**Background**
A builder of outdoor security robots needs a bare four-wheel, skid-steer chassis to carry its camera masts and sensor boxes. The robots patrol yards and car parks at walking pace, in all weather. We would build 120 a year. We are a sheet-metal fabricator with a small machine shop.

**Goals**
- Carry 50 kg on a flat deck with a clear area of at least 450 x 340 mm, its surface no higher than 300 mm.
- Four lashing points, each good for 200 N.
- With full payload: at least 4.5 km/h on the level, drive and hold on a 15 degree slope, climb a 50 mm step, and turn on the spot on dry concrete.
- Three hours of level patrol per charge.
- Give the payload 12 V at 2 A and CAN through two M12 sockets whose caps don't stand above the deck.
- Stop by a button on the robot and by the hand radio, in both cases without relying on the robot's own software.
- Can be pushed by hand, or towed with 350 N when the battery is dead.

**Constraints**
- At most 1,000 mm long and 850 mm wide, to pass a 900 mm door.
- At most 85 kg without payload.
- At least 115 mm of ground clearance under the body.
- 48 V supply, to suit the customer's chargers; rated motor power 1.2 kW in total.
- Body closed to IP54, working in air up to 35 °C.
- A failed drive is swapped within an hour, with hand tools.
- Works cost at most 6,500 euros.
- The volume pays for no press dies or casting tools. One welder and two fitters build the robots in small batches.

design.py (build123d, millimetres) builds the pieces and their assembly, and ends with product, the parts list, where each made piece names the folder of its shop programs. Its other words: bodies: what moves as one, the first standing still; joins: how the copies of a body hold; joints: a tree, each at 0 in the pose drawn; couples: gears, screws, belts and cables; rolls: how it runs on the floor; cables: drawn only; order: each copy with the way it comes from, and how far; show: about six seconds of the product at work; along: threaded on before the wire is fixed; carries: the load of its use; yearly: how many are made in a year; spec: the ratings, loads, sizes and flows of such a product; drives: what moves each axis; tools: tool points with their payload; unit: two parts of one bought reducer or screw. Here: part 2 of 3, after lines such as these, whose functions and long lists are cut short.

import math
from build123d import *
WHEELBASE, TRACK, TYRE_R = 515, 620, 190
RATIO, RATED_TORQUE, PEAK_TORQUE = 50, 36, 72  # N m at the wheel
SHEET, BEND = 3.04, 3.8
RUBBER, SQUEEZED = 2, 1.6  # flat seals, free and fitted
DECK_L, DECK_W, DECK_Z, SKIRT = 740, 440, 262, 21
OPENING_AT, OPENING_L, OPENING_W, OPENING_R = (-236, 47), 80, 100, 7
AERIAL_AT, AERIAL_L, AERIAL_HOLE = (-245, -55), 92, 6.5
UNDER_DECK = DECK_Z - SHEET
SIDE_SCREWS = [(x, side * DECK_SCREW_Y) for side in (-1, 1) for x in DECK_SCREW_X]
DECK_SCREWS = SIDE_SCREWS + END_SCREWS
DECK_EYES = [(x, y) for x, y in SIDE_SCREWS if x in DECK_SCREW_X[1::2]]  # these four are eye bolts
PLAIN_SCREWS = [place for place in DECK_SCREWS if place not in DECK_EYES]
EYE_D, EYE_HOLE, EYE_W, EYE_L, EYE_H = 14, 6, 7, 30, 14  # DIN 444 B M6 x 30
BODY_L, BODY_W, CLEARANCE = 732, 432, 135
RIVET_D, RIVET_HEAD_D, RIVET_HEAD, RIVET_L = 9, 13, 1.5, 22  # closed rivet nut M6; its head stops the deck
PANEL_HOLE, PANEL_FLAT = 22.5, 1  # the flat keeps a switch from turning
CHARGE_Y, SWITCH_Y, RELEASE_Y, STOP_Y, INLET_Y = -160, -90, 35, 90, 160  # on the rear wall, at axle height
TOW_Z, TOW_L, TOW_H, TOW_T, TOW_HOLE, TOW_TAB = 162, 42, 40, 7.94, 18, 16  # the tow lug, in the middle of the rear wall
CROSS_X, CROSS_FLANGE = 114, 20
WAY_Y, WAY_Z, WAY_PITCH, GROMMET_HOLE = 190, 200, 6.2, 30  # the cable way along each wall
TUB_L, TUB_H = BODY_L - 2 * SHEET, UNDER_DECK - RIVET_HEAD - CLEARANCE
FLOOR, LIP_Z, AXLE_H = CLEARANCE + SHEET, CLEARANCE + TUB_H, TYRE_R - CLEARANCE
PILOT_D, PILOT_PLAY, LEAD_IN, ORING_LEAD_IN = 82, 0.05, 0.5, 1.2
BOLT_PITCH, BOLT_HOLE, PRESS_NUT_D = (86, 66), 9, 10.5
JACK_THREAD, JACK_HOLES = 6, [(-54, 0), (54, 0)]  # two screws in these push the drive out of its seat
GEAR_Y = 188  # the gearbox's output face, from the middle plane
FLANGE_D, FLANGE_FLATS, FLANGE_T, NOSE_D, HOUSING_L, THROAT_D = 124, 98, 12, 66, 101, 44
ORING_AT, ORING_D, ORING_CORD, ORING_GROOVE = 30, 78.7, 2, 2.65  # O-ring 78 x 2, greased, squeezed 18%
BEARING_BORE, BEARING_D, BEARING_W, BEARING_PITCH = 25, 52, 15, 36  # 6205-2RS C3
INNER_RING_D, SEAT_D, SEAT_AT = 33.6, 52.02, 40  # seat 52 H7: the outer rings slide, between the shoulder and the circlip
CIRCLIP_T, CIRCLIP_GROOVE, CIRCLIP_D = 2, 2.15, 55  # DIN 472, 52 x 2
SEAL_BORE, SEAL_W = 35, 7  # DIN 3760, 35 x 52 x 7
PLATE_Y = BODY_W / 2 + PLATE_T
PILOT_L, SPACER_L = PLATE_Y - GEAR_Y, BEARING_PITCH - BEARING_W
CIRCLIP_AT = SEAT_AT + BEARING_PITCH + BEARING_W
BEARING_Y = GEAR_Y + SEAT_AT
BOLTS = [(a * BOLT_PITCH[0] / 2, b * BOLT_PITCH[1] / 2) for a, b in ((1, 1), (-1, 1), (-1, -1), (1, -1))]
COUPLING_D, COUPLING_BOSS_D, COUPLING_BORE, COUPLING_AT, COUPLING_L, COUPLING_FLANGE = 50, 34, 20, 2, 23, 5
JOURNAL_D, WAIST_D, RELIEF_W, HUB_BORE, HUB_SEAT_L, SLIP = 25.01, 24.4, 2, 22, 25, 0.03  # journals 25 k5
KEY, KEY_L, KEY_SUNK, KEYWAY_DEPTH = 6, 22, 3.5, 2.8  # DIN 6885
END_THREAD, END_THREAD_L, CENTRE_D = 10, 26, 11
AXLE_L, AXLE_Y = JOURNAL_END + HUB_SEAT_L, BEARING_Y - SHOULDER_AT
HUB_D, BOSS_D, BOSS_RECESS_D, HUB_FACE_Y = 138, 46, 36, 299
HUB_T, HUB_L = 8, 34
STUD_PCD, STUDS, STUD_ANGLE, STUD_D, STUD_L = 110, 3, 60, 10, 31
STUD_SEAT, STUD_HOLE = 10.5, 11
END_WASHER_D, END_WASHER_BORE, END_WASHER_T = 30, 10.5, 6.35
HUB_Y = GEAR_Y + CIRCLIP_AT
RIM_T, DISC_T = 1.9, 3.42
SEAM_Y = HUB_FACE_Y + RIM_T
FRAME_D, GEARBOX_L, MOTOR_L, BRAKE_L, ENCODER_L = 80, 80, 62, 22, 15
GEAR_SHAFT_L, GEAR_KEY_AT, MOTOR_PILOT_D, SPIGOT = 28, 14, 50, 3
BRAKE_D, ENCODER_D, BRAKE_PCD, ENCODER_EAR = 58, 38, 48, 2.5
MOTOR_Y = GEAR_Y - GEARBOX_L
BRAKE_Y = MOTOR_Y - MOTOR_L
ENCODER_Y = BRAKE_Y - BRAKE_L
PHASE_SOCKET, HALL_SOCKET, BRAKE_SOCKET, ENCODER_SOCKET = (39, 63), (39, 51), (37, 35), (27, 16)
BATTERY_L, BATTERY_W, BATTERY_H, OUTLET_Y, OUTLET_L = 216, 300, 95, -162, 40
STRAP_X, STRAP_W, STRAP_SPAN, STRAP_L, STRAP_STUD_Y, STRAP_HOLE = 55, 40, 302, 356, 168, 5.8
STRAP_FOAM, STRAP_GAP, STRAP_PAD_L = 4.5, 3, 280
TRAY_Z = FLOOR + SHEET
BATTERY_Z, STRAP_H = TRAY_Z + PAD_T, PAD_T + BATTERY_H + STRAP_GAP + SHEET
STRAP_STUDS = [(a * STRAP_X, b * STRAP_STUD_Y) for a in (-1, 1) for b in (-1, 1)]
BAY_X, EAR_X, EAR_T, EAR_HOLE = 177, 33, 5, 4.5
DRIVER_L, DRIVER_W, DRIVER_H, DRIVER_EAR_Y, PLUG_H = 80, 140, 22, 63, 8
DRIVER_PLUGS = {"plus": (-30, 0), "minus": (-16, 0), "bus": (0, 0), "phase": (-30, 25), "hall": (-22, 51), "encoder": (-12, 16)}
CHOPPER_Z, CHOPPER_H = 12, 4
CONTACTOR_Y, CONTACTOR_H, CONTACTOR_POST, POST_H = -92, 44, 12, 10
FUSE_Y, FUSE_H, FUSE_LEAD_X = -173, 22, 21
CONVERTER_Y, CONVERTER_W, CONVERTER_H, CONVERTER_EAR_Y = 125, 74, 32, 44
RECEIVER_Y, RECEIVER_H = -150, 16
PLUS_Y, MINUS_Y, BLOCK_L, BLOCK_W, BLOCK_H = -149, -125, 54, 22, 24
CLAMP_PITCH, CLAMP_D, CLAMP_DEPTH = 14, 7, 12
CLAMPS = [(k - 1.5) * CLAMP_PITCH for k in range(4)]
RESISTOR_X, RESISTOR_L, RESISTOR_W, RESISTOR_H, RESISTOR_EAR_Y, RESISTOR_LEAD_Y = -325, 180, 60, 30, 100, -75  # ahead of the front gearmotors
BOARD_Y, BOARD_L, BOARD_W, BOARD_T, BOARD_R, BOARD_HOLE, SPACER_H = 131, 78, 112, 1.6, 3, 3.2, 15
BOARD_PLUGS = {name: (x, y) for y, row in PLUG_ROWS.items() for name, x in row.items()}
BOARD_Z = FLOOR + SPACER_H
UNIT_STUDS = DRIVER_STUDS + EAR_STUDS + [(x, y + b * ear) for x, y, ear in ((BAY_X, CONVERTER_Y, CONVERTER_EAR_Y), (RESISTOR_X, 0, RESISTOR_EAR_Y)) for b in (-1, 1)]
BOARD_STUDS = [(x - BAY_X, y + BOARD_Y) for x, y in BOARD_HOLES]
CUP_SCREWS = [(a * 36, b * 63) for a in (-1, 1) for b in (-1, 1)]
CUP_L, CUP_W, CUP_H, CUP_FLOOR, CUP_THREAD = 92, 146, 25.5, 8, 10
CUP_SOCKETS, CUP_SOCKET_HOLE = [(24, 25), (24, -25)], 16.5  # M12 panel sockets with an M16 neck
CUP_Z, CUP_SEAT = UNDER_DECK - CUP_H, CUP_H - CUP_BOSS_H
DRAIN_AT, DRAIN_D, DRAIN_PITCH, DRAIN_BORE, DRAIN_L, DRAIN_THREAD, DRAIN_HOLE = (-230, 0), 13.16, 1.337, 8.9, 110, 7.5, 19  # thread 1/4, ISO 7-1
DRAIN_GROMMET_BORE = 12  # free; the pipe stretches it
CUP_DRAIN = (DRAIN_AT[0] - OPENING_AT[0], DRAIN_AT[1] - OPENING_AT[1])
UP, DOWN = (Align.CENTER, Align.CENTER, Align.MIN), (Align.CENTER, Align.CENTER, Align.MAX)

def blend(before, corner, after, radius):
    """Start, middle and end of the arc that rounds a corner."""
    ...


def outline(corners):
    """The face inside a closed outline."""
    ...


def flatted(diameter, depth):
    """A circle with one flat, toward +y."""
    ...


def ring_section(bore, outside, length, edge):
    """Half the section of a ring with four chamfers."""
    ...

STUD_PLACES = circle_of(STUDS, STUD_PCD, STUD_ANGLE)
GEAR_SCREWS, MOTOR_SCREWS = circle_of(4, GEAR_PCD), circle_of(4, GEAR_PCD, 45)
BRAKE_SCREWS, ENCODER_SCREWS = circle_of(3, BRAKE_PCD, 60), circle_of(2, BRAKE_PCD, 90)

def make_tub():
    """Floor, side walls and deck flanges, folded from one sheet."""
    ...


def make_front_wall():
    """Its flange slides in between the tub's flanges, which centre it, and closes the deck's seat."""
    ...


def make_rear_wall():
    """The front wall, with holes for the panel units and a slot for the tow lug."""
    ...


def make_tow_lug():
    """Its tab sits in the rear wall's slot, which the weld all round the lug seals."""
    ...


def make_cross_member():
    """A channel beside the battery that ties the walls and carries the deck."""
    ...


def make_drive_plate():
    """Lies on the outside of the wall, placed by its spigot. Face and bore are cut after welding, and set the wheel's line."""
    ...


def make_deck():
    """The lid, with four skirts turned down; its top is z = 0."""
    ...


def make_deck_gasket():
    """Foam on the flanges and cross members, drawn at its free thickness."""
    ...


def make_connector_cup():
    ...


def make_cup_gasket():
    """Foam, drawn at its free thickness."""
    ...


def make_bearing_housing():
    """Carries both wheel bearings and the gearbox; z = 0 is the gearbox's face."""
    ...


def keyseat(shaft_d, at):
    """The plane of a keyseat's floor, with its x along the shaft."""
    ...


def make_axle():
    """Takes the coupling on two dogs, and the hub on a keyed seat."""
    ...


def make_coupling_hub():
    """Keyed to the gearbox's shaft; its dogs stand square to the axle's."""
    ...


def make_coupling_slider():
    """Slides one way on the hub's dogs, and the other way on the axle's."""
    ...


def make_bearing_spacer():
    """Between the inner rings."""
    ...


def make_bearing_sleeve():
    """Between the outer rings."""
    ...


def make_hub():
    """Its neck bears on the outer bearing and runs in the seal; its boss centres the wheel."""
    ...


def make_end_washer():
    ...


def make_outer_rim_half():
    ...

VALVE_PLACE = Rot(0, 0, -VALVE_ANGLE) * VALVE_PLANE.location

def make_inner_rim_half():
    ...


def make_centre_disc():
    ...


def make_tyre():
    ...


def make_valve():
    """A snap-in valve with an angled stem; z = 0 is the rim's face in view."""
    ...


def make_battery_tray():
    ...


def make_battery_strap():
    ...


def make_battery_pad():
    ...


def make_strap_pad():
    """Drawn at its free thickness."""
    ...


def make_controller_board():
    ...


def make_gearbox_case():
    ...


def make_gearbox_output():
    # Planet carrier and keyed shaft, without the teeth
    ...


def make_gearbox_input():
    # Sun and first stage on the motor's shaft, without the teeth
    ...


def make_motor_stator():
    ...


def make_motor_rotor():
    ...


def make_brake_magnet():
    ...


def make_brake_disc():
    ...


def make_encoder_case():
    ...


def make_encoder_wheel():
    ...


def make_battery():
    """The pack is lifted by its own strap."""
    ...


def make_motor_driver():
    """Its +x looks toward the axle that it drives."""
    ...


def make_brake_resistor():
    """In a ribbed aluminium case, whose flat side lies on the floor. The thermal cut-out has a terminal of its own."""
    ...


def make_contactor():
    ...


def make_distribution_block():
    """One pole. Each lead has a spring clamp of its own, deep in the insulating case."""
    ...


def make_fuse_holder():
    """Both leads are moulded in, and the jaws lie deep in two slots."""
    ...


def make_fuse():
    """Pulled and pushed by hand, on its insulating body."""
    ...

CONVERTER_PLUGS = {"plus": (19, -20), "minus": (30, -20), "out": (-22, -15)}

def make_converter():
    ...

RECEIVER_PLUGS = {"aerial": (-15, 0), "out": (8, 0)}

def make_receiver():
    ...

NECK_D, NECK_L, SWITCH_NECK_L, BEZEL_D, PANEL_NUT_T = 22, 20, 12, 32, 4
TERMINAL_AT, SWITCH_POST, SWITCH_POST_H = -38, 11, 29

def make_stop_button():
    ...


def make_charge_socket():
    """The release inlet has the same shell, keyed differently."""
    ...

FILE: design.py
def make_main_switch():
    """Fitted from inside, with its nut outside."""
    with BuildPart() as switch:
        Box(46, 46, 46, align=DOWN)
        extrude(flatted(NECK_D, PANEL_FLAT), SWITCH_NECK_L, dir=(0, 0, 1))
        Cylinder(9, 15, align=UP)
        Box(5, 19, 28, align=UP)
        with BuildSketch(Plane.XZ):
            with Locations(*((a * SWITCH_POST, TERMINAL_AT + SHEET + SQUEEZED) for a in (-1, 1))):
                RegularPolygon(5, 6, major_radius=False)
        extrude(amount=-SWITCH_POST_H)
    return switch.part


RELEASE_BODY = 32


def make_release_switch():
    """Fitted from inside, with its nut outside."""
    with BuildPart() as switch:
        Box(RELEASE_BODY, RELEASE_BODY, 46, align=DOWN)
        extrude(flatted(NECK_D, PANEL_FLAT), SWITCH_NECK_L, dir=(0, 0, 1))
        Cylinder(9, 15, align=UP)
        Box(5, 19, 28, align=UP)
    return switch.part


def make_panel_seal():
    with BuildPart() as seal:
        with BuildSketch():
            Circle(BEZEL_D / 2)
            add(flatted(NECK_D, PANEL_FLAT), mode=Mode.SUBTRACT)
        extrude(amount=RUBBER)
    return seal.part


SOCKET_NECK, SOCKET_TAIL, SOCKET_BEZEL_D = 15, 20, 24


def make_payload_socket():
    """M12, IEC 61076-2, with its sealing cap on."""
    with BuildPart() as socket:
        with BuildSketch():
            RegularPolygon(9.5, 6, major_radius=False)
        extrude(amount=4)
        Cylinder(SOCKET_BEZEL_D / 2, 1.5, align=UP)
        Cylinder(7, 11, align=UP)
        Cylinder(16 / 2, SOCKET_NECK, align=DOWN)
        Cylinder(6, SOCKET_TAIL, align=DOWN)
    return socket.part


AERIAL_H, AERIAL_TAIL, AERIAL_BASE_D = 4.5, 11, 13


def make_aerial_foot():
    with BuildPart() as foot:
        Cylinder(5, AERIAL_H + 4, align=UP)
        fillet(foot.edges().sort_by(Axis.Z)[-1], 2.5)
        Cylinder(AERIAL_BASE_D / 2, 1.5, align=UP)
        Cylinder(6 / 2, AERIAL_TAIL, align=DOWN)
        with BuildSketch(Plane.YZ):
            with Locations((0, AERIAL_H)):
                Circle(2.5)
        extrude(amount=-6, mode=Mode.SUBTRACT)
    return foot.part


def make_aerial_whip():
    """Folded flat on the deck."""
    with BuildPart() as whip:
        with BuildSketch(Plane.XZ):
            add(outline([(0, 0), (2.5, 0), (2.5, 20), (1.5, AERIAL_L, 1), (0, AERIAL_L)]))
        revolve(axis=Axis.Z)
    return whip.part


def make_grommet(hole=GROMMET_HOLE, bore=GROMMET_HOLE - 6):
    r = hole / 2
    with BuildPart() as grommet:
        with BuildSketch(Plane.XZ):
            add(outline([(bore / 2, -2, 1), (r + 1.5, -2, 0.8), (r + 1.5, 0), (r, 0), (r, SHEET), (r + 3, SHEET), (r + 3, SHEET + 2, 1), (bore / 2, SHEET + 2, 1)]))
        revolve(axis=Axis.Z)
    return grommet.part


def make_drain_pipe():
    """Its threaded end is z = 0; its lower end is tapered to find the grommet."""
    with BuildPart() as pipe:
        with BuildSketch(Plane.XZ):
            add(outline([(DRAIN_BORE / 2, 0), (DRAIN_BORE / 2, -DRAIN_L), (DRAIN_D / 2 - 1, -DRAIN_L), (DRAIN_D / 2, 1.5 - DRAIN_L), (DRAIN_D / 2, 0)]))
        revolve(axis=Axis.Z)
    return pipe.part


def make_cable_clip():
    # Its origin lies on the cable way, and its foot on the wall; the latch that opens it is left out
    wall = BODY_W / 2 - SHEET - WAY_Y
    with BuildPart() as clip:
        with BuildSketch(Plane.YZ):
            Circle(13)
            Rectangle(wall, 8, align=(Align.MIN, Align.CENTER))
            Circle(11, mode=Mode.SUBTRACT)
        extrude(amount=4, both=True)
        with Locations((0, wall, 0)):
            Box(25, 2, 25, align=(Align.CENTER, Align.MAX, Align.CENTER))
    return clip.part


# Standard parts

CAP_HEADS = {3: (5.5, 2.5), 4: (7, 3), 5: (8.5, 4), 6: (10, 5), 8: (13, 6)}  # ISO 4762: head, key
BUTTON_HEADS = {4: (7.6, 2.2, 2.5), 10: (17.5, 5.5, 6)}  # ISO 7380: head, height, key


def make_cap_screw(d, length):
    head, key = CAP_HEADS[d]
    with BuildPart() as screw:
        with BuildSketch(Plane.XZ):
            add(outline([(0, -length), (0.4 * d, -length), (d / 2, 0.1 * d - length), (d / 2, 0), (head / 2, 0), (head / 2, 0.9 * d), (head / 2 - 0.1 * d, d), (0, d)]))
        revolve(axis=Axis.Z)
        with BuildSketch(Plane.XY.offset(d)):
            RegularPolygon(key / 2, 6, major_radius=False)
        extrude(amount=-0.55 * d, mode=Mode.SUBTRACT)
    return screw.part


def make_button_screw(d, length):
    head, height, key = BUTTON_HEADS[d]
    with BuildPart() as screw:
        with BuildSketch(Plane.XZ):
            add(outline([(0, -length), (0.4 * d, -length), (d / 2, 0.1 * d - length), (d / 2, 0), (head / 2, 0), (head / 2, 0.3 * height), (0.3 * head, height, height / 2), (0, height)]))
        revolve(axis=Axis.Z)
        with BuildSketch(Plane.XY.offset(height)):
            RegularPolygon(key / 2, 6, major_radius=False)
        extrude(amount=-0.6 * height, mode=Mode.SUBTRACT)
    return screw.part


def make_eye_bolt():
    """The middle of its eye is z = 0."""
    with BuildPart() as bolt:
        Sphere(EYE_D / 2)
        Box(EYE_D + 1, EYE_W, EYE_D + 1, mode=Mode.INTERSECT)
        Cylinder(6 / 2, EYE_L, align=DOWN)
        with BuildSketch(Plane.XZ):
            Circle(EYE_HOLE / 2)
        extrude(amount=EYE_W, both=True, mode=Mode.SUBTRACT)
    return bolt.part


def make_nut(d, flats, height, collar=0):
    """A hexagon nut; collar is the height of its nylon insert."""
    edge = 0.06 * flats
    with BuildPart() as nut:
        with BuildSketch():
            RegularPolygon(flats / 2, 6, major_radius=False)
        extrude(amount=height)
        with BuildSketch(Plane.XZ):
            add(outline([(0, 0), (0.49 * flats, 0), (0.6 * flats, edge / 2), (0.6 * flats, height - edge / 2), (0.49 * flats, height), (0, height)]))
        revolve(axis=Axis.Z, mode=Mode.INTERSECT)
        if collar:
            Cylinder(0.46 * flats, height + collar, align=UP)
        Hole(d / 2)
    return nut.part


def make_ring(bore, outside, width):
    """A washer, a flat seal, or one ring of a bearing."""
    with BuildPart() as ring:
        with BuildSketch(Plane.XZ):
            add(outline(ring_section(bore, outside, width, min(width / 20, 0.5))))
        revolve(axis=Axis.Z)
    return ring.part


FLOOR_STUD_SIZES = {"Board stud": (3, 0.5, 10), "Unit stud": (4, 0.7, 16), "Strap stud": (5, 0.8, 18)}  # thread, pitch, length


def make_floor_stud(d, length):
    """Self-clinching; its head bears under the floor."""
    with BuildPart() as stud:
        Cylinder(0.8 * d, 0.2 * d, align=DOWN)
        Cylinder(d / 2 + 0.02, SHEET - LEAD_IN, align=UP)
        Cylinder(d / 2, length, align=UP)
        chamfer(stud.edges().sort_by(Axis.Z)[-1], 0.1 * d)
    return stud.part


def make_wheel_stud():
    with BuildPart() as stud:
        with BuildSketch(Plane.XZ):
            knurl = STUD_SEAT / 2 + 0.03
            add(outline([(0, -4), (8, -4, 1.5), (8, 0), (knurl, 0), (knurl, HUB_T - 1), (STUD_D / 2, HUB_T - 0.5), (STUD_D / 2, STUD_L - 1), (STUD_D / 2 - 1, STUD_L), (0, STUD_L)]))
        revolve(axis=Axis.Z)
    return stud.part


def make_rivet_nut():
    with BuildPart() as nut:
        Cylinder(RIVET_HEAD_D / 2, RIVET_HEAD, align=UP)
        Cylinder(RIVET_D / 2, RIVET_L, align=DOWN)
        Hole(6 / 2, RIVET_L - 2)
    return nut.part


PRESS_NUT_THREAD, PRESS_NUT_SHANK = 12, 3


def make_press_nut():
    """Closed, so that no water follows the screw into the body."""
    with BuildPart() as nut:
        Cylinder(12.7 / 2, PRESS_NUT_THREAD + 2, align=UP)
        Cylinder(PRESS_NUT_D / 2 + 0.02, PRESS_NUT_SHANK, align=DOWN)
        Hole(8 / 2, PRESS_NUT_THREAD)
    return nut.part


def make_board_spacer():
    with BuildPart() as spacer:
        with BuildSketch():
            RegularPolygon(5.5 / 2, 6, major_radius=False)
            Circle(3 / 2, mode=Mode.SUBTRACT)
        extrude(amount=SPACER_H)
    return spacer.part


def make_hub_key():
    """DIN 6885 form AB; its square end is x = 0."""
    with BuildPart() as key:
        with BuildSketch():
            SlotOverall(2 * KEY_L, KEY)
            split(bisect_by=Plane.YZ, keep=Keep.BOTTOM)
        extrude(amount=KEY)
    return key.part


def make_gearbox_key():
    """DIN 6885 form A."""
    with BuildPart() as key:
        with BuildSketch():
            SlotOverall(KEY_L, KEY)
        extrude(amount=KEY)
    return key.part


def make_circlip():
    with BuildPart() as clip:
        with BuildSketch():
            Circle(CIRCLIP_D / 2)
            with Locations((0, 1)):
                Circle(CIRCLIP_D / 2 - 3.7, mode=Mode.SUBTRACT)
            with Locations((-7, 22), (7, 22)):
                Circle(3.2)
                Circle(1.25, mode=Mode.SUBTRACT)
            with Locations((0, CIRCLIP_D / 2)):
                Rectangle(7, 12, mode=Mode.SUBTRACT)
        extrude(amount=CIRCLIP_T)
    return clip.part


def make_lip_seal():
    """Drawn at its free size: the lip presses on the hub's neck, and the jacket in the housing."""
    inner, outer = SEAL_BORE / 2, BEARING_D / 2 + 0.1
    with BuildPart() as seal:
        with BuildSketch(Plane.XZ):
            add(outline([(outer - 2, 0), (outer - 0.4, 0), (outer, 1), (outer, SEAL_W), (inner + 0.5, SEAL_W), (inner + 1, 4), (inner - 0.3, 2), (inner + 1, 0.5), (inner + 3, 0.5), (inner + 3, SEAL_W - 2), (outer - 2, SEAL_W - 2)]))
        revolve(axis=Axis.Z)
    return seal.part


def make_o_ring():
    """Drawn stretched onto its groove."""
    with BuildPart() as ring:
        Torus((ORING_D + ORING_CORD) / 2, ORING_CORD / 2)
    return ring.part


# Places. The corners go round as the axes do: front left, front right, rear right, rear left.

CORNERS = {"front left": (-1, -1), "front right": (-1, 1), "rear right": (1, 1), "rear left": (1, -1)}
AXLES = [Plane((end * WHEELBASE / 2, 0, TYRE_R), x_dir=(-side, 0, 0), z_dir=(0, side, 0)).location for end, side in CORNERS.values()]
DRIVES = [Plane((end * WHEELBASE / 2, 0, TYRE_R), x_dir=(-end, 0, 0), z_dir=(0, side, 0)).location for end, side in CORNERS.values()]
ENDS = [Rot(0, 0, 180), Rot(0, 0, 0)]
OVER = Rot(180, 0, 0)
DISC_Y = SEAM_Y + RIM_T
NUT_WASHER_T, DECK_WASHER_T, SCREW_SEAL_T = 2, 1.6, 1
OUTSIDE_UNITS, INSIDE_UNITS = (STOP_Y, CHARGE_Y, INLET_Y), (SWITCH_Y, RELEASE_Y)  # by the side from which they are fitted


def along(frames, y, places=((0, 0),)):
    """Places at all four corners, y from the middle plane."""
    return [frame * Pos(u, v, y) for frame in frames for u, v in places]


def level(z, places, origin=(0, 0)):
    return [Pos(origin[0] + x, origin[1] + y, z) for x, y in places]


def end_wall(x, y=0, z=CLEARANCE):
    return Plane((x, y, z), x_dir=(0, 1, 0), z_dir=(1, 0, 0)).location


if __name__ == "__main__":
    cross_member, drive_plate, coupling_hub, slider = make_cross_member(), make_drive_plate(), make_coupling_hub(), make_coupling_slider()
    housing, axle, spacer, sleeve, hub, end_washer = make_bearing_housing(), make_axle(), make_bearing_spacer(), make_bearing_sleeve(), make_hub(), make_end_washer()
    outer_half, inner_half, disc, tyre, valve = make_outer_rim_half(), make_inner_rim_half(), make_centre_disc(), make_tyre(), make_valve()
    gear_case, gear_output, gear_input, stator, rotor = make_gearbox_case(), make_gearbox_output(), make_gearbox_input(), make_motor_stator(), make_motor_rotor()
    brake_magnet, brake_disc, encoder_case, encoder_wheel = make_brake_magnet(), make_brake_disc(), make_encoder_case(), make_encoder_wheel()
    inner_ring, outer_ring = make_ring(BEARING_BORE, INNER_RING_D, BEARING_W), make_ring(INNER_RING_D + 0.1, BEARING_D, BEARING_W)
    hub_key, gear_key, circlip, lip_seal, o_ring, wheel_stud = make_hub_key(), make_gearbox_key(), make_circlip(), make_lip_seal(), make_o_ring(), make_wheel_stud()
    strap, strap_pad, block, driver, panel_socket = make_battery_strap(), make_strap_pad(), make_distribution_block(), make_motor_driver(), make_charge_socket()
    grommet, clip, payload_socket, rivet_nut, press_nut, board_spacer = make_grommet(), make_cable_clip(), make_payload_socket(), make_rivet_nut(), make_press_nut(), make_board_spacer()
    m3x8, m4x30, m5x70, m6x20, m6x60, m8x30 = (make_cap_screw(*size) for size in ((3, 8), (4, 30), (5, 70), (6, 20), (6, 60), (8, 30)))
    cup_screw, hub_screw, eye_bolt, m6_nut = make_button_screw(4, 12), make_button_screw(END_THREAD, 30), make_eye_bolt(), make_nut(6, 10, 3)
    m4_nut, m5_nut, wheel_nut, panel_nut, socket_nut = make_nut(4, 7, 3.2, 1.8), make_nut(5, 8, 4.7, 1.5), make_nut(STUD_D, 16, 8.4, 3), make_nut(NECK_D, 26, PANEL_NUT_T), make_nut(16, 19, 3)
    m6_washer, m10_washer = make_ring(6.4, 12, DECK_WASHER_T), make_ring(10.5, 20, NUT_WASHER_T)
    panel_seal, socket_seal, screw_seal = make_panel_seal(), make_ring(16, SOCKET_BEZEL_D, RUBBER), make_ring(6, 10, SCREW_SEAL_T)
    m3_stud, m4_stud, m5_stud = (make_floor_stud(d, length) for d, _, length in FLOOR_STUD_SIZES.values())

    assembly = Compound(children=[
        Pos(0, 0, CLEARANCE) * make_tub(),  # Tub-1
        end_wall(-BODY_L / 2) * make_front_wall(),  # Front wall-1
        Rot(0, 0, 180) * end_wall(-BODY_L / 2) * make_rear_wall(),  # Rear wall-1
        Plane((BODY_L / 2, -TOW_T / 2, TOW_Z), x_dir=(0, 0, 1), z_dir=(0, 1, 0)).location * make_tow_lug(),  # Tow lug-1
        *[end * Pos(CROSS_X, 0, FLOOR) * cross_member for end in ENDS],  # Cross member
        *[p * drive_plate for p in along(AXLES, BODY_W / 2)],  # Drive plate
        *[p * OVER * press_nut for p in along(AXLES, BODY_W / 2, BOLTS)],  # Press nut
        *[p * rivet_nut for p in level(LIP_Z, DECK_SCREWS)],  # Rivet nut
        *[p * m5_stud for p in level(CLEARANCE, STRAP_STUDS)],  # Strap stud
        *[p * m4_stud for p in level(CLEARANCE, UNIT_STUDS)],  # Unit stud
        *[p * m3_stud for p in level(CLEARANCE, BOARD_STUDS)],  # Board stud
        *[end * end_wall(CROSS_X, side * WAY_Y, WAY_Z) * grommet for end in ENDS for side in (-1, 1)],  # Grommet
        *[end * Pos(0, WAY_Y, WAY_Z) * clip for end in ENDS],  # Cable clip
        Pos(*DRAIN_AT, CLEARANCE) * make_grommet(DRAIN_HOLE, DRAIN_GROMMET_BORE),  # Drain grommet-1

        *[p * housing for p in along(AXLES, GEAR_Y)],  # Bearing housing
        *[p * o_ring for p in along(AXLES, GEAR_Y + ORING_AT)],  # O-ring
        *[p * m8x30 for p in along(AXLES, PLATE_Y + FLANGE_T, BOLTS)],  # Housing screw
        *[p * Pos(0, 0, z) * outer_ring for p in along(AXLES, BEARING_Y) for z in (0, BEARING_PITCH)],  # Bearing outer ring
        *[p * Pos(0, 0, z) * inner_ring for p in along(AXLES, BEARING_Y) for z in (0, BEARING_PITCH)],  # Bearing inner ring
        *[p * spacer for p in along(AXLES, BEARING_Y + BEARING_W)],  # Bearing spacer
        *[p * sleeve for p in along(AXLES, BEARING_Y + BEARING_W)],  # Bearing sleeve
        *[p * circlip for p in along(AXLES, GEAR_Y + CIRCLIP_AT)],  # Circlip
        *[p * lip_seal for p in along(AXLES, GEAR_Y + HOUSING_L - SEAL_W)],  # Lip seal
        *[p * axle for p in along(AXLES, AXLE_Y)],  # Axle
        *[p * slider for p in along(AXLES, GEAR_Y + COUPLING_AT + COUPLING_L)],  # Coupling slider
        *[p * coupling_hub for p in along(AXLES, GEAR_Y + COUPLING_AT)],  # Coupling hub
        *[p * keyseat(HUB_BORE, AXLE_L).location * hub_key for p in along(AXLES, AXLE_Y)],  # Hub key
        *[p * hub for p in along(AXLES, HUB_Y)],  # Hub
        *[p * end_washer for p in along(AXLES, HUB_Y + HUB_SEAT_L)],  # End washer
        *[p * hub_screw for p in along(AXLES, HUB_Y + HUB_SEAT_L + END_WASHER_T)],  # Hub screw
        *[p * wheel_stud for p in along(AXLES, HUB_FACE_Y - HUB_T, STUD_PLACES)],  # Wheel stud

        *[p * gear_case for p in along(DRIVES, GEAR_Y)],  # Gearbox case
        *[p * gear_output for p in along(AXLES, GEAR_Y)],  # Gearbox output
        *[p * gear_input for p in along(DRIVES, GEAR_Y)],  # Gearbox input
        *[p * keyseat(COUPLING_BORE, GEAR_KEY_AT).location * gear_key for p in along(AXLES, GEAR_Y)],  # Gearbox key
        *[p * screw_seal for p in along(AXLES, PLATE_Y + FLANGE_T, GEAR_SCREWS)],  # Screw seal
        *[p * m6x60 for p in along(AXLES, PLATE_Y + FLANGE_T + SCREW_SEAL_T, GEAR_SCREWS)],  # Gearbox screw
        *[p * stator for p in along(DRIVES, MOTOR_Y)],  # Motor stator
        *[p * rotor for p in along(DRIVES, MOTOR_Y)],  # Motor rotor
        *[p * OVER * m5x70 for p in along(DRIVES, BRAKE_Y, MOTOR_SCREWS)],  # Motor screw
        *[p * brake_magnet for p in along(DRIVES, BRAKE_Y)],  # Brake magnet
        *[p * brake_disc for p in along(DRIVES, BRAKE_Y)],  # Brake disc
        *[p * OVER * m4x30 for p in along(DRIVES, ENCODER_Y, BRAKE_SCREWS)],  # Brake screw
        *[p * encoder_case for p in along(DRIVES, ENCODER_Y)],  # Encoder case
        *[p * encoder_wheel for p in along(DRIVES, ENCODER_Y)],  # Encoder wheel
        *[p * OVER * m3x8 for p in along(DRIVES, ENCODER_Y - ENCODER_EAR, ENCODER_SCREWS)],  # Encoder screw

        *[p * OVER * inner_half for p in along(AXLES, SEAM_Y)],  # Inner rim half
        *[p * outer_half for p in along(AXLES, SEAM_Y)],  # Outer rim half
        *[p * disc for p in along(AXLES, DISC_Y)],  # Centre disc
        *[p * OVER * VALVE_PLACE * valve for p in along(AXLES, SEAM_Y)],  # Valve
        *[p * tyre for p in along(AXLES, TRACK / 2)],  # Tyre
        *[p * m10_washer for p in along(AXLES, DISC_Y + DISC_T, STUD_PLACES)],  # Wheel washer
        *[p * wheel_nut for p in along(AXLES, DISC_Y + DISC_T + NUT_WASHER_T, STUD_PLACES)],  # Wheel nut

        Pos(0, 0, FLOOR) * make_battery_tray(),  # Battery tray-1
        Pos(0, 0, TRAY_Z) * make_battery_pad(),  # Battery pad-1
        Pos(0, 0, BATTERY_Z) * make_battery(),  # Battery-1
        *[Pos(a * STRAP_X, 0, TRAY_Z) * strap for a in (-1, 1)],  # Battery strap
        *[Pos(a * STRAP_X, 0, TRAY_Z + STRAP_H - SHEET - STRAP_FOAM) * strap_pad for a in (-1, 1)],  # Strap pad
        *[p * m5_nut for p in level(TRAY_Z + SHEET, STRAP_STUDS)],  # Strap nut

        *[end * Pos(BAY_X, 0, FLOOR) * driver for end in ENDS],  # Motor driver
        Pos(BAY_X, CONTACTOR_Y, FLOOR) * make_contactor(),  # Contactor-1
        Pos(BAY_X, FUSE_Y, FLOOR) * make_fuse_holder(),  # Fuse holder-1
        Pos(BAY_X, FUSE_Y, FLOOR + FUSE_H) * make_fuse(),  # Fuse-1
        Pos(BAY_X, PLUS_Y, FLOOR) * block,  # Plus block-1
        Pos(BAY_X, MINUS_Y, FLOOR) * block,  # Minus block-1
        Pos(RESISTOR_X, 0, FLOOR) * make_brake_resistor(),  # Brake resistor-1
        Pos(BAY_X, CONVERTER_Y, FLOOR) * make_converter(),  # Converter-1
        Pos(-BAY_X, RECEIVER_Y, FLOOR) * make_receiver(),  # Receiver-1
        *[p * m4_nut for p in level(FLOOR + EAR_T, UNIT_STUDS)],  # Unit nut
        *[p * board_spacer for p in level(FLOOR, BOARD_STUDS)],  # Board spacer
        Pos(-BAY_X, BOARD_Y, BOARD_Z) * make_controller_board(),  # Controller board-1
        *[p * m3x8 for p in level(BOARD_Z + BOARD_T, BOARD_STUDS)],  # Board screw
        end_wall(BODY_L / 2 + SQUEEZED, STOP_Y, TYRE_R) * make_stop_button(),  # Stop button-1
        end_wall(BODY_L / 2 + SQUEEZED, CHARGE_Y, TYRE_R) * panel_socket,  # Charge socket-1
        end_wall(BODY_L / 2 + SQUEEZED, INLET_Y, TYRE_R) * panel_socket,  # Release inlet-1
        end_wall(TUB_L / 2 - SQUEEZED, SWITCH_Y, TYRE_R) * make_main_switch(),  # Main switch-1
        end_wall(TUB_L / 2 - SQUEEZED, RELEASE_Y, TYRE_R) * make_release_switch(),  # Release switch-1
        *[end_wall(x, y, TYRE_R) * panel_seal for x, units in ((BODY_L / 2, OUTSIDE_UNITS), (TUB_L / 2 - RUBBER, INSIDE_UNITS)) for y in units],  # Panel seal
        *[end_wall(x, y, TYRE_R) * panel_nut for x, units in ((TUB_L / 2 - PANEL_NUT_T, OUTSIDE_UNITS), (BODY_L / 2, INSIDE_UNITS)) for y in units],  # Panel nut

        Pos(0, 0, LIP_Z) * make_deck_gasket(),  # Deck gasket-1
        Pos(0, 0, DECK_Z) * make_deck(),  # Deck-1
        *[p * m6_washer for p in level(DECK_Z, DECK_SCREWS)],  # Deck washer
        *[p * m6x20 for p in level(DECK_Z + DECK_WASHER_T, PLAIN_SCREWS)],  # Deck screw
        *[p * eye_bolt for p in level(DECK_Z + EYE_H, DECK_EYES)],  # Eye bolt
        *[p * m6_nut for p in level(DECK_Z + DECK_WASHER_T, DECK_EYES)],  # Eye nut
        Pos(*OPENING_AT, CUP_Z) * make_connector_cup(),  # Connector cup-1
        Pos(*OPENING_AT, CUP_Z + CUP_SEAT) * make_cup_gasket(),  # Cup gasket-1
        *[p * cup_screw for p in level(DECK_Z, CUP_SCREWS, OPENING_AT)],  # Cup screw
        *[p * payload_socket for p in level(CUP_Z + CUP_FLOOR + SQUEEZED, CUP_SOCKETS, OPENING_AT)],  # Payload socket
        *[p * socket_seal for p in level(CUP_Z + CUP_FLOOR, CUP_SOCKETS, OPENING_AT)],  # Socket seal
        *[p * OVER * socket_nut for p in level(CUP_Z, CUP_SOCKETS, OPENING_AT)],  # Socket nut
        Pos(*DRAIN_AT, CUP_Z + DRAIN_THREAD) * make_drain_pipe(),  # Drain pipe-1
        Pos(*AERIAL_AT, DECK_Z) * make_ring(6, AERIAL_BASE_D, RUBBER),  # Aerial seal-1
        Pos(*AERIAL_AT, DECK_Z + SQUEEZED) * make_aerial_foot(),  # Aerial foot-1
        Pos(*AERIAL_AT, DECK_Z + SQUEEZED + AERIAL_H) * Rot(0, -90, 0) * make_aerial_whip(),  # Aerial whip-1
        Pos(*AERIAL_AT, UNDER_DECK) * OVER * m6_nut,  # Aerial nut-1
    ])


# The product

def copies(piece, count, corner=0):
    """Names of a piece's copies; with corner, those of that corner, which has count of them."""
    return [f"{piece}-{corner * count + k + 1}" for k in range(count)]


def made(name, material, finish, threads=()):
    return {name: {"folder": name.lower().replace(" ", "_"), "material": material, "finish": finish, **({"threads": threads} if threads else {})}}


def unit(name, material, finish, grams, threads=(), **more):
    return {"bought": name, "material": material, "finish": finish, "grams": grams, **({"threads": threads} if threads else {}), **more}


def threads(d, pitch, start, end, places=((0, 0),), male=False):
    return [{"male": male, "d": d, "pitch": pitch, "from": [x, y, start], "to": [x, y, end]} for x, y in places]


def put(names, way=(0, 0, 1), travel=140):
    return {"put": [names] if isinstance(names, str) else names, "from": list(way), "travel": travel}


def group(name, *steps):
    return {"group": name, "steps": list(steps)}


def corner_steps(k, name):
    """The drive is built on the bench and slides through the wall as one; the hub follows."""
    side, n = CORNERS[name][1], k + 1
    out, back = (0, side, 0), (0, -side, 0)
    inner, outer = ([f"Bearing outer ring-{2 * k + i}", f"Bearing inner ring-{2 * k + i}"] for i in (1, 2))
    return [
        group(f"{name} gearbox", {"put": [f"Gearbox case-{n}", f"Gearbox output-{n}", f"Gearbox input-{n}"]}, put(f"Gearbox key-{n}", (-side, 0, 0), 40),
              put(f"Coupling hub-{n}", out, 40), put(f"Coupling slider-{n}", out, 20)),
        group(f"{name} drive", {"put": [f"Bearing housing-{n}"]},
              put(inner, out, 80), put(f"Axle-{n}", back, 130), put(f"Bearing spacer-{n}", out, 80), put(f"Bearing sleeve-{n}", out, 80), put(outer, out, 60),
              put(f"Circlip-{n}", out, 40), put(f"Lip seal-{n}", out, 40), put(f"O-ring-{n}", back, 40),
              put(f"@{name} gearbox", back, 40), put(copies("Screw seal", 4, k), out, 80), put(copies("Gearbox screw", 4, k), out, 130),
              put([f"Motor stator-{n}", f"Motor rotor-{n}"], back, 40), put(copies("Motor screw", 4, k), back, 110),
              put([f"Brake magnet-{n}", f"Brake disc-{n}"], back, 50), put(copies("Brake screw", 3, k), back, 50),
              put([f"Encoder case-{n}", f"Encoder wheel-{n}"], back, 30), put(copies("Encoder screw", 2, k), back, 30)),
        put(f"@{name} drive", out, 230), put(copies("Housing screw", 4, k), out, 110), put(f"Hub key-{n}", out, 30),
        group(f"{name} hub", {"put": [f"Hub-{n}"]}, put(copies("Wheel stud", STUDS, k), back, 50)),
        put(f"@{name} hub", out, 50), put(f"End washer-{n}", out, 30), put(f"Hub screw-{n}", out, 50)]


def wheel_steps(k, name):
    side, n = CORNERS[name][1], k + 1
    out = (0, side, 0)
    valve_way = Plane(AXLES[k] * OVER * VALVE_PLACE).z_dir
    return [
        group(f"{name} wheel", {"put": [f"Inner rim half-{n}"]}, put(f"Outer rim half-{n}", out, 30), put(f"Centre disc-{n}", out, 80),
              put(f"Valve-{n}", tuple(valve_way), 20), put(f"Tyre-{n}", out, 150)),  # the beads are levered over the flange from the well
        put(f"@{name} wheel", out, 100), put(copies("Wheel washer", STUDS, k), out, 80), put(copies("Wheel nut", STUDS, k), out, 80)]


def corner_joins(k):
    n = k + 1
    return [
        [f"Drive plate-{n}", "Tub-1", "weld"],  # TIG from outside: a 3 mm fillet, tight all round the plate, which lies flat on the wall
        *([nut, f"Drive plate-{n}", "press"] for nut in copies("Press nut", 4, k)),  # clinched by a knurl and an undercut
        *([ring, f"Axle-{n}", "press"] for ring in copies("Bearing inner ring", 2, k)),
        [f"Lip seal-{n}", f"Bearing housing-{n}", "press"],
        *([stud, f"Hub-{n}", "press"] for stud in copies("Wheel stud", STUDS, k)),  # on its knurl
        [f"Outer rim half-{n}", f"Inner rim half-{n}", "weld"],  # MIG, air-tight round the well
        [f"Centre disc-{n}", f"Outer rim half-{n}", "weld"],  # spot welds
        # Air at 1 bar holds the beads on their tapered seats, behind the humps
        [f"Tyre-{n}", f"Outer rim half-{n}", "press"], [f"Tyre-{n}", f"Inner rim half-{n}", "press"],
        [f"Valve-{n}", f"Inner rim half-{n}", "snap"]]


WHEEL_PIECES = {
    "Tyre": 1, "Outer rim half": 1, "Inner rim half": 1, "Centre disc": 1, "Valve": 1, "Wheel stud": STUDS, "Wheel washer": STUDS, "Wheel nut": STUDS, "Hub": 1, "Hub key": 1,
    "End washer": 1, "Hub screw": 1, "Axle": 1, "Bearing inner ring": 2, "Bearing spacer": 1, "Coupling slider": 1, "Coupling hub": 1, "Gearbox key": 1, "Gearbox output": 1}
ROTOR_PIECES = ("Motor rotor", "Gearbox input", "Brake disc", "Encoder wheel")


def lead(d, colour, *points):
    """A cable in the body along straight runs, with bends of over three diameters' radius."""
    at = [Vector(p) for p in points]
    ways = [(b - a).normalized() for a, b in zip(at, at[1:])]
    through = [(at[0], ways[0])]
    for k in range(1, len(at) - 1):
        start, _, end = blend(at[k - 1], at[k], at[k + 1], 3.3 * d)
        through += [(start, ways[k - 1]), (end, ways[k])]
    through.append((at[-1], ways[-1]))
    return {"d": d, "finish": f"{colour} rubber", "through": [["frame", list(p), list(way)] for p, way in through]}


def arch(d, colour, start, height, *ends):
    """A lead that rises from one terminal, runs level through the given places and drops to the last."""
    return lead(d, colour, start, *((*p[:2], height) for p in (start, *ends)), ends[-1])

def way(side, column, tier):
    """y and z of one of 3 x 3 places in the cable way on that side; column 1 lies at the wall, and tier 1 on top."""
    return side * (WAY_Y + column * WAY_PITCH), WAY_Z + tier * WAY_PITCH


def board_plug(name):
    return BOARD_PLUGS[name][0] - BAY_X, BOARD_PLUGS[name][1] + BOARD_Y, BOARD_Z + BOARD_T


def driver_plug(end, name, side=1):
    return end * (BAY_X + DRIVER_PLUGS[name][0]), side * DRIVER_PLUGS[name][1], FLOOR + DRIVER_H + PLUG_H


def clamp(y, k):
    """One of the four clamps of the distribution block at y."""
    return BAY_X + CLAMPS[k], y, FLOOR + BLOCK_H - CLAMP_DEPTH


def drop(end, height):
    """The last two points of a lead that comes down from that height."""
    return (*end[:2], height), end


def at_motor(corner, socket, rise, height):
    """The last points of a lead that comes down from that height, rise from the middle, and runs straight into a gearmotor's socket."""
    end, side = CORNERS[corner]
    return *drop((end * rise, side * socket[1], TYRE_R), height), (end * (WHEELBASE / 2 - socket[0]), side * socket[1], TYRE_R)


def motor_leads(corner):
    for d, colour, name, socket, rise, height in ((6.5, "orange", "phase", PHASE_SOCKET, 169, 233), (4, "grey", "hall", HALL_SOCKET, 183, 217), (4, "grey", "encoder", ENCODER_SOCKET, 193, 217)):
        plug = driver_plug(CORNERS[corner][0], name, CORNERS[corner][1])
        yield lead(d, colour, plug, (*plug[:2], height), *at_motor(corner, socket, rise, height))


def to_front_brake(corner, height):
    plug = board_plug(f"{corner} brake")
    return lead(4, "black", plug, (*plug[:2], height), *at_motor(corner, BRAKE_SOCKET, BRAKE_RISE, height))


def to_payload(plug, colour, height, socket):
    """With a loop that lets the deck lift 200 before the plug is pulled."""
    return arch(4, colour, board_plug(plug), height, (LOOP_X, 45), (LOOP_X, LOOP_Y), (socket[0], LOOP_Y), socket)


def to_rear(plug, d, colour, place, x, *tail):
    """From the controller along the right wall as far as x."""
    start, (y, z) = board_plug(plug), way(1, *place)
    return lead(d, colour, start, (*start[:2], z), (start[0], y, z), (x, y, z), *tail)


def to_rear_wall(plug, d, colour, place, x, height, end):
    """From the controller along the right wall, and from x up over the gearbox."""
    return to_rear(plug, d, colour, place, x, (x + 28, way(1, *place)[0], height), *drop(end, height))


def from_battery(d, colour, place, height, x, *tail):
    """From the battery's plug, at that height, along the left wall as far as x."""
    y, z = way(-1, *place)
    return lead(d, colour, (OUTLET_L / 2, OUTLET_Y, height), (45, OUTLET_Y, height), (90, y, z), (x, y, z), *tail)


def to_front_driver(colour, start, name, place):
    (y, z), plug = way(-1, *place), driver_plug(-1, name)
    return lead(5, colour, start, (*start[:2], z), (start[0], y, z), (plug[0], y, z), (plug[0], y, HIGH), *drop(plug, HIGH))


FUSE_IN, FUSE_OUT = ((BAY_X + a * FUSE_LEAD_X, FUSE_Y, FLOOR + FUSE_H + PLUG_H) for a in (-1, 1))
CONTACTOR_TOP, PANEL_X, HIGH, HIGHEST, BRAKE_RISE = FLOOR + CONTACTOR_H + POST_H, BODY_L / 2 + TERMINAL_AT, 243, 250, 185
CONTACTOR_OUT, CONTACTOR_IN = ((BAY_X + a * CONTACTOR_POST, CONTACTOR_Y - 4, CONTACTOR_TOP) for a in (-1, 1))
SWITCH_IN, SWITCH_OUT = ((PANEL_X, SWITCH_Y + a * SWITCH_POST, TYRE_R + SWITCH_POST_H) for a in (-1, 1))
COIL = (BAY_X, CONTACTOR_Y + 13, CONTACTOR_TOP)
CONVERTER = {name: (BAY_X + x, CONVERTER_Y + y, FLOOR + CONVERTER_H + PLUG_H) for name, (x, y) in CONVERTER_PLUGS.items()}
RECEIVER = {name: (x - BAY_X, RECEIVER_Y + y, FLOOR + RECEIVER_H + PLUG_H) for name, (x, y) in RECEIVER_PLUGS.items()}
CHOPPER, RESISTOR = (-BAY_X, -DRIVER_W / 2 - CHOPPER_H, FLOOR + CHOPPER_Z), (RESISTOR_X, RESISTOR_LEAD_Y, FLOOR + RESISTOR_H + PLUG_H)
CUT_OUT = (RESISTOR_X, -RESISTOR_LEAD_Y, FLOOR + RESISTOR_H + PLUG_H)
LOOP_X, LOOP_Y = -138, -95
PAYLOAD = [(OPENING_AT[0] + x, OPENING_AT[1] + y, CUP_Z + CUP_FLOOR + SQUEEZED - SOCKET_TAIL) for x, y in CUP_SOCKETS]

GEARBOX = "planetary gearbox 80, two stages, 50:1, 80 N m"
MOTOR = "brushless motor 80, 48 V 300 W 3600 rpm, with Hall sensors and thermistor"
BRAKE = "spring-applied brake 1.3 N m, 12 V 7 W"
ENCODER = "incremental encoder 1000 lines, 5 V"
AERIAL = "folding aerial 2.4 GHz"
BATTERY = "lithium battery 48 V 20 Ah, 60 A, with protection board (BMS), thermistor, fused charge port, shrouded plug and carrying strap"
BEARING = "ball bearing 6205-2RS C3, 25 x 52 x 15"
ALUMINIUM, BAR_STOCK, STEEL, WHEEL_STEEL = "aluminium 5052-H32", "aluminium 6061-T6", "mild steel S235", "structural steel S355"
ALLOY_STEEL, BRONZE = "alloy steel 42CrMo4", "phosphor bronze"  # the steel is bought hardened and tempered
YELLOW, BLACK, ANODISED = "#c8b814 paint", "#1b1b1c paint", "black anodised"
X, Y, Z = (1, 0, 0), (0, 1, 0), (0, 0, 1)
FRONT, BELOW = (-1, 0, 0), (0, 0, -1)

product = {
    "name": "Four-wheel skid-steer robot chassis",
    "yearly": 120,
    "pieces": {
        **made("Tub", ALUMINIUM, YELLOW), **made("Front wall", ALUMINIUM, YELLOW), **made("Rear wall", ALUMINIUM, YELLOW),
        **made("Cross member", ALUMINIUM, YELLOW), **made("Drive plate", ALUMINIUM, YELLOW), **made("Tow lug", ALUMINIUM, YELLOW),
        **made("Deck", ALUMINIUM, BLACK), **made("Deck gasket", "foam", "black foam"),  # all foam is closed-cell EPDM
        **made("Connector cup", BAR_STOCK, ANODISED, threads(4, 0.7, CUP_H, CUP_H - CUP_THREAD, CUP_SCREWS) + threads(DRAIN_D, DRAIN_PITCH, 0, CUP_FLOOR, [CUP_DRAIN])),
        **made("Cup gasket", "foam", "black foam"),
        **made("Bearing housing", BAR_STOCK, ANODISED, threads(JACK_THREAD, 1, PILOT_L, PILOT_L + FLANGE_T, JACK_HOLES)),
        **made("Axle", ALLOY_STEEL, "steel", threads(END_THREAD, 1.5, AXLE_L, AXLE_L - END_THREAD_L)),
        **made("Coupling hub", ALLOY_STEEL, "steel"), **made("Coupling slider", BRONZE, "bronze"),
        **made("Bearing spacer", STEEL, "steel"), **made("Bearing sleeve", STEEL, "steel"),
        **made("Hub", "steel C45", "black zinc"), **made("End washer", ALLOY_STEEL, "black zinc"),
        **made("Outer rim half", WHEEL_STEEL, BLACK), **made("Inner rim half", WHEEL_STEEL, BLACK), **made("Centre disc", WHEEL_STEEL, BLACK),  # sheet S355MC
        **made("Battery tray", ALUMINIUM, "aluminium"), **made("Battery strap", ALUMINIUM, "aluminium"),
        **made("Battery pad", "rubber EPDM", "black rubber"), **made("Strap pad", "foam", "black foam"),
        **made("Controller board", "FR4", "green plastic"),

        "Tyre": unit("tubeless scooter tyre 135/45-10", "rubber NR", "black rubber", 2700),
        "Valve": unit("snap-in tyre valve, angled, for a hole of 11.5", "rubber EPDM", "black rubber", 15),
        "Gearbox case": unit(GEARBOX, "steel", "blackened steel", 1300, threads(6, 1, 0, -13, GEAR_SCREWS) + threads(5, 0.8, -GEARBOX_L, 11 - GEARBOX_L, MOTOR_SCREWS)),
        "Gearbox output": unit(GEARBOX, "steel", "steel", 500),
        "Gearbox input": unit(GEARBOX, "steel", "steel", 250),
        "Motor stator": unit(MOTOR, "aluminium", "aluminium", 1050, threads(4, 0.7, -MOTOR_L, 10 - MOTOR_L, BRAKE_SCREWS)),
        "Motor rotor": unit(MOTOR, "steel", "steel", 350),
        "Brake magnet": unit(BRAKE, "steel", "zinc steel", 280, threads(3, 0.5, -BRAKE_L, 8 - BRAKE_L, ENCODER_SCREWS)),
        "Brake disc": unit(BRAKE, "steel", "blackened steel", 30),
        "Encoder case": unit(ENCODER, "PC", "black plastic", 25),
        "Encoder wheel": unit(ENCODER, "aluminium", "aluminium", 5),
        "Bearing outer ring": unit(BEARING, "steel", "steel", 90),
        "Bearing inner ring": unit(BEARING, "steel", "steel", 40),
        "Battery": unit(BATTERY, "ABS", "#2050a0 plastic", 7000),
        "Motor driver": unit("dual brushless motor driver 48 V, 2 x 20 A, CAN, with enable input and 25 A brake chopper", "aluminium", "dark grey paint", 400),
        "Brake resistor": unit("braking resistor 2.5 ohm 300 W, aluminium case, with thermal cut-out as a separate normally closed contact", "aluminium", "aluminium", 550),
        "Contactor": unit("contactor 48 V 100 A with precharge, mirror contact and terminal boots, coil 12 V 4 W", "PBT-GF30", "black plastic", 220),
        "Plus block": unit("distribution block, one pole, 4 x 10 mm2, 76 A, finger-safe, red", "PA6", "#c0281e plastic", 45),
        "Minus block": unit("distribution block, one pole, 4 x 10 mm2, 76 A, finger-safe, black", "PA6", "black plastic", 45),
        "Fuse holder": unit("insulated MAXI fuse holder 58 V 60 A, with 6 mm2 leads", "PBT-GF30", "black plastic", 40),
        "Fuse": unit("MAXI blade fuse 50 A 58 V", "PA6", "#c0281e plastic", 6),
        "Converter": unit("DC converter 48 V (36 to 75) to 12 V 10 A, fused", "aluminium", "aluminium", 280),
        "Receiver": unit("radio receiver 2.4 GHz, 5 V, with fail-safe stop relay", "ABS", "black plastic", 25),
        "Stop button": unit("emergency stop button 22, latching, two normally closed contacts, 5 A, IP65", "PA6", "#c0281e plastic", 60, threads(NECK_D, 1, 0, -NECK_L, male=True)),
        "Charge socket": unit("charge socket 22, 58 V 10 A, with cap, IP67", "PA6", "black plastic", 35, threads(NECK_D, 1, 0, -NECK_L, male=True)),
        "Main switch": unit("battery main switch 48 V 100 A, IP65", "PA6", "black plastic", 130, threads(NECK_D, 1, 0, SWITCH_NECK_L, male=True)),
        "Release switch": unit("cam switch 22, three poles, three positions, 12 V 10 A, IP65", "PA6", "black plastic", 70, threads(NECK_D, 1, 0, SWITCH_NECK_L, male=True)),
        "Release inlet": unit("panel inlet 22, 12 V, with 4 A fuse and cap, IP67", "PA6", "black plastic", 35, threads(NECK_D, 1, 0, -NECK_L, male=True)),
        "Payload socket": unit("M12 panel socket, 4 poles, 4 A, with cap, IP67", "PA6", "black plastic", 15, threads(16, 1.5, 0, -SOCKET_NECK, male=True)),
        "Aerial foot": unit(AERIAL, "brass", "nickel", 8, threads(6, 0.75, 0, -AERIAL_TAIL, male=True)),
        "Aerial whip": unit(AERIAL, "TPE", "black rubber", 3),
        "Panel seal": unit("flat seal of a panel unit, 22 x 32 x 2", "rubber EPDM", "black rubber", 1),
        "Socket seal": unit("flat seal 16 x 24 x 2", "rubber EPDM", "black rubber", 0.6),
        "Aerial seal": unit("flat seal 6 x 13 x 2", "rubber EPDM", "black rubber", 0.3),
        "Screw seal": unit("bonded seal M6, 10 x 1, with nitrile lip", "steel", "zinc steel", 0.3),
        # The eyes on the deck lash the payload, 200 N each in a skid, and lift the deck or the robot
        "Eye bolt": unit("eye bolt DIN 444 B M6 x 30, A2-70", "stainless steel 304", "stainless steel", 11, threads(6, 1, -EYE_D / 2, -EYE_L, male=True)),
        "Drain pipe": unit("pipe nipple R1/4 x 110, one end threaded", "stainless steel 304", "stainless steel", 64, threads(DRAIN_D, DRAIN_PITCH, 0, -10, male=True)),  # on thread sealant
        "Drain grommet": unit("sealing grommet 12 x 19", "rubber EPDM", "black rubber", 2),
        "Grommet": unit("cable grommet 24 x 30", "rubber EPDM", "black rubber", 3),
        "Cable clip": unit("adhesive latching cable clip 22", "PA6", "black plastic", 4),
        "Lip seal": unit("shaft seal DIN 3760 35 x 52 x 7", "rubber NBR", "black rubber", 14),
        "Circlip": unit("circlip DIN 472 52 x 2", "spring steel", "blackened steel", 8, flexible=True),
        "Hub key": unit("parallel key DIN 6885 AB 6 x 6 x 22", "steel", "steel", 6),
        "Gearbox key": unit("parallel key DIN 6885 A 6 x 6 x 22", "steel", "steel", 6),
        "Wheel stud": unit("knurled wheel stud M10 x 31, 10.9", "steel", "zinc steel", 26, threads(STUD_D, 1.5, HUB_T, STUD_L, male=True)),
        "Rivet nut": unit("closed rivet nut M6", "stainless steel 304", "stainless steel", 7, threads(6, 1, RIVET_HEAD, 2 - RIVET_L)),
        "Press nut": unit("closed self-clinching nut M8", "steel", "zinc steel", 8, threads(8, 1.25, -PRESS_NUT_SHANK, PRESS_NUT_THREAD)),
        **{name: unit(f"self-clinching stud M{d} x {length}", "steel", "zinc steel", round(d * d * length / 150, 1), threads(d, pitch, SHEET, length, male=True)) for name, (d, pitch, length) in FLOOR_STUD_SIZES.items()},
        "Board spacer": unit("hexagon spacer M3 x 15", "brass", "brass", 2, threads(3, 0.5, 0, SPACER_H)),
        "Panel nut": unit("panel nut M22 x 1", "brass", "nickel", 7, threads(NECK_D, 1, 0, PANEL_NUT_T)),
        "Socket nut": unit("panel nut M16 x 1.5", "brass", "nickel", 3, threads(16, 1.5, 0, 3)),
        # Screws that go into a tapped hole without a spring washer carry a locking patch to DIN 267-28
        **{name: {"bought": size} for name, size in {
            "O-ring": "ORING 78x2", "Housing screw": "ISO4762 M8x30", "Gearbox screw": "ISO4762 M6x60", "Motor screw": "ISO4762 M5x70", "Brake screw": "ISO4762 M4x30", "Encoder screw": "ISO4762 M3x8",
            "Strap nut": "ISO7040 M5", "Unit nut": "ISO10511 M4", "Board screw": "ISO4762 M3x8", "Aerial nut": "ISO4035 M6x0.75"}.items()},
        **{name: {"bought": size, "finish": "stainless steel"} for name, size in {
            "Eye nut": "ISO4035 M6", "Wheel nut": "ISO7040 M10", "Wheel washer": "ISO7089 M10", "Deck screw": "ISO4762 M6x20", "Deck washer": "ISO7089 M6", "Cup screw": "ISO7380 M4x12"}.items()},
        "Hub screw": {"bought": "ISO7380 M10x30", "finish": "zinc steel"},  # class 10.9, tightened to 45 N m
    },
    "bodies": {
        "frame": ["Tub-1"],
        **{f"{name} wheel": [copy for piece, count in WHEEL_PIECES.items() for copy in copies(piece, count, k)] for k, name in enumerate(CORNERS)},
        **{f"{name} rotor": [f"{piece}-{k + 1}" for piece in ROTOR_PIECES] for k, name in enumerate(CORNERS)},
    },
    "joins": [
        # TIG, with the tub and the end walls standing on one table, and the cross members set by a gauge bar from the tub's ends.
        # Tight round the end walls and over their bend reliefs, and dressed flush under the gasket
        *([copy, "Tub-1", "weld"] for copy in ["Front wall-1", "Rear wall-1", *copies("Cross member", 2)]),
        ["Tow lug-1", "Rear wall-1", "weld"],
        # Each rivet nut is upset under the flange and seals under its head; the bulge is left out
        *([nut, sheet, "crimp"] for nut, sheet in zip(copies("Rivet nut", len(DECK_SCREWS)), ["Tub-1"] * len(SIDE_SCREWS) + ["Front wall-1", "Rear wall-1"])),
        # The floor studs are clinched: the sheet flows into ribs and an undercut at the head
        *([stud, "Tub-1", "press"] for stud in copies("Strap stud", 4) + copies("Unit stud", len(UNIT_STUDS)) + copies("Board stud", 4)),
        *([grommet, f"Cross member-{k + 1}", "snap"] for k in (0, 1) for grommet in copies("Grommet", 2, k)),
        ["Drain grommet-1", "Tub-1", "snap"], ["Fuse-1", "Fuse holder-1", "press"],
        *([clip, "Tub-1", "glue"] for clip in copies("Cable clip", 2)),
        ["Deck gasket-1", "Tub-1", "glue"], ["Cup gasket-1", "Connector cup-1", "glue"], ["Battery pad-1", "Battery tray-1", "glue"],
        *([f"Strap pad-{n}", f"Battery strap-{n}", "glue"] for n in (1, 2)),
        *(join for k in range(4) for join in corner_joins(k)),
    ],
    "joints": [
        {"name": f"{name} {part}", "type": "hinge", "on": "frame", "moves": f"{name} {part}", "at": [end * WHEELBASE / 2, side * y, TYRE_R], "axis": [0, -1, 0]}
        for part, y in (("wheel", BEARING_Y + (BEARING_PITCH + BEARING_W) / 2), ("rotor", MOTOR_Y - MOTOR_L / 2)) for name, (end, side) in CORNERS.items()],
    "couples": [
        {"follows": f"{name} rotor", "drive": f"{name} wheel", "ratio": RATIO, "between": [f"Gearbox input-{k + 1}", f"Gearbox output-{k + 1}"], "unit": True} for k, name in enumerate(CORNERS)],
    # 0.8 N m rated and 1.6 peak at 3600 rpm, through 50:1 at 90%: 72 rpm, 5.2 km/h. With the payload, each wheel needs 22 N m to speed up
    # at 1 m/s2 on 15 degrees, and 30 to 36 to turn on the spot (65 when it stands on two wheels); its brake holds 65. Loaded, it is rated for steps of 50.
    # Level running loses about 90 W in the tub, which warms its skin by 10 K. Full power is for minutes: the drivers cut back by the motors' thermistors and their own.
    "drives": [{"joint": f"{name} wheel", "by": [f"Motor stator-{k + 1}", f"Motor rotor-{k + 1}"], "rated": RATED_TORQUE, "peak": PEAK_TORQUE, "speed": 432, "brake": True} for k, name in enumerate(CORNERS)],
    "rolls": {"along": [-1, 0, 0], "wheels": [[f"{name} wheel", f"Tyre-{k + 1}"] for k, name in enumerate(CORNERS)]},
    "tools": [{"on": "Deck-1", "at": [0, 0, DECK_Z], "payload_kg": 50}],
    "carries": [{"on": ["Deck-1"], "newtons": 490}],
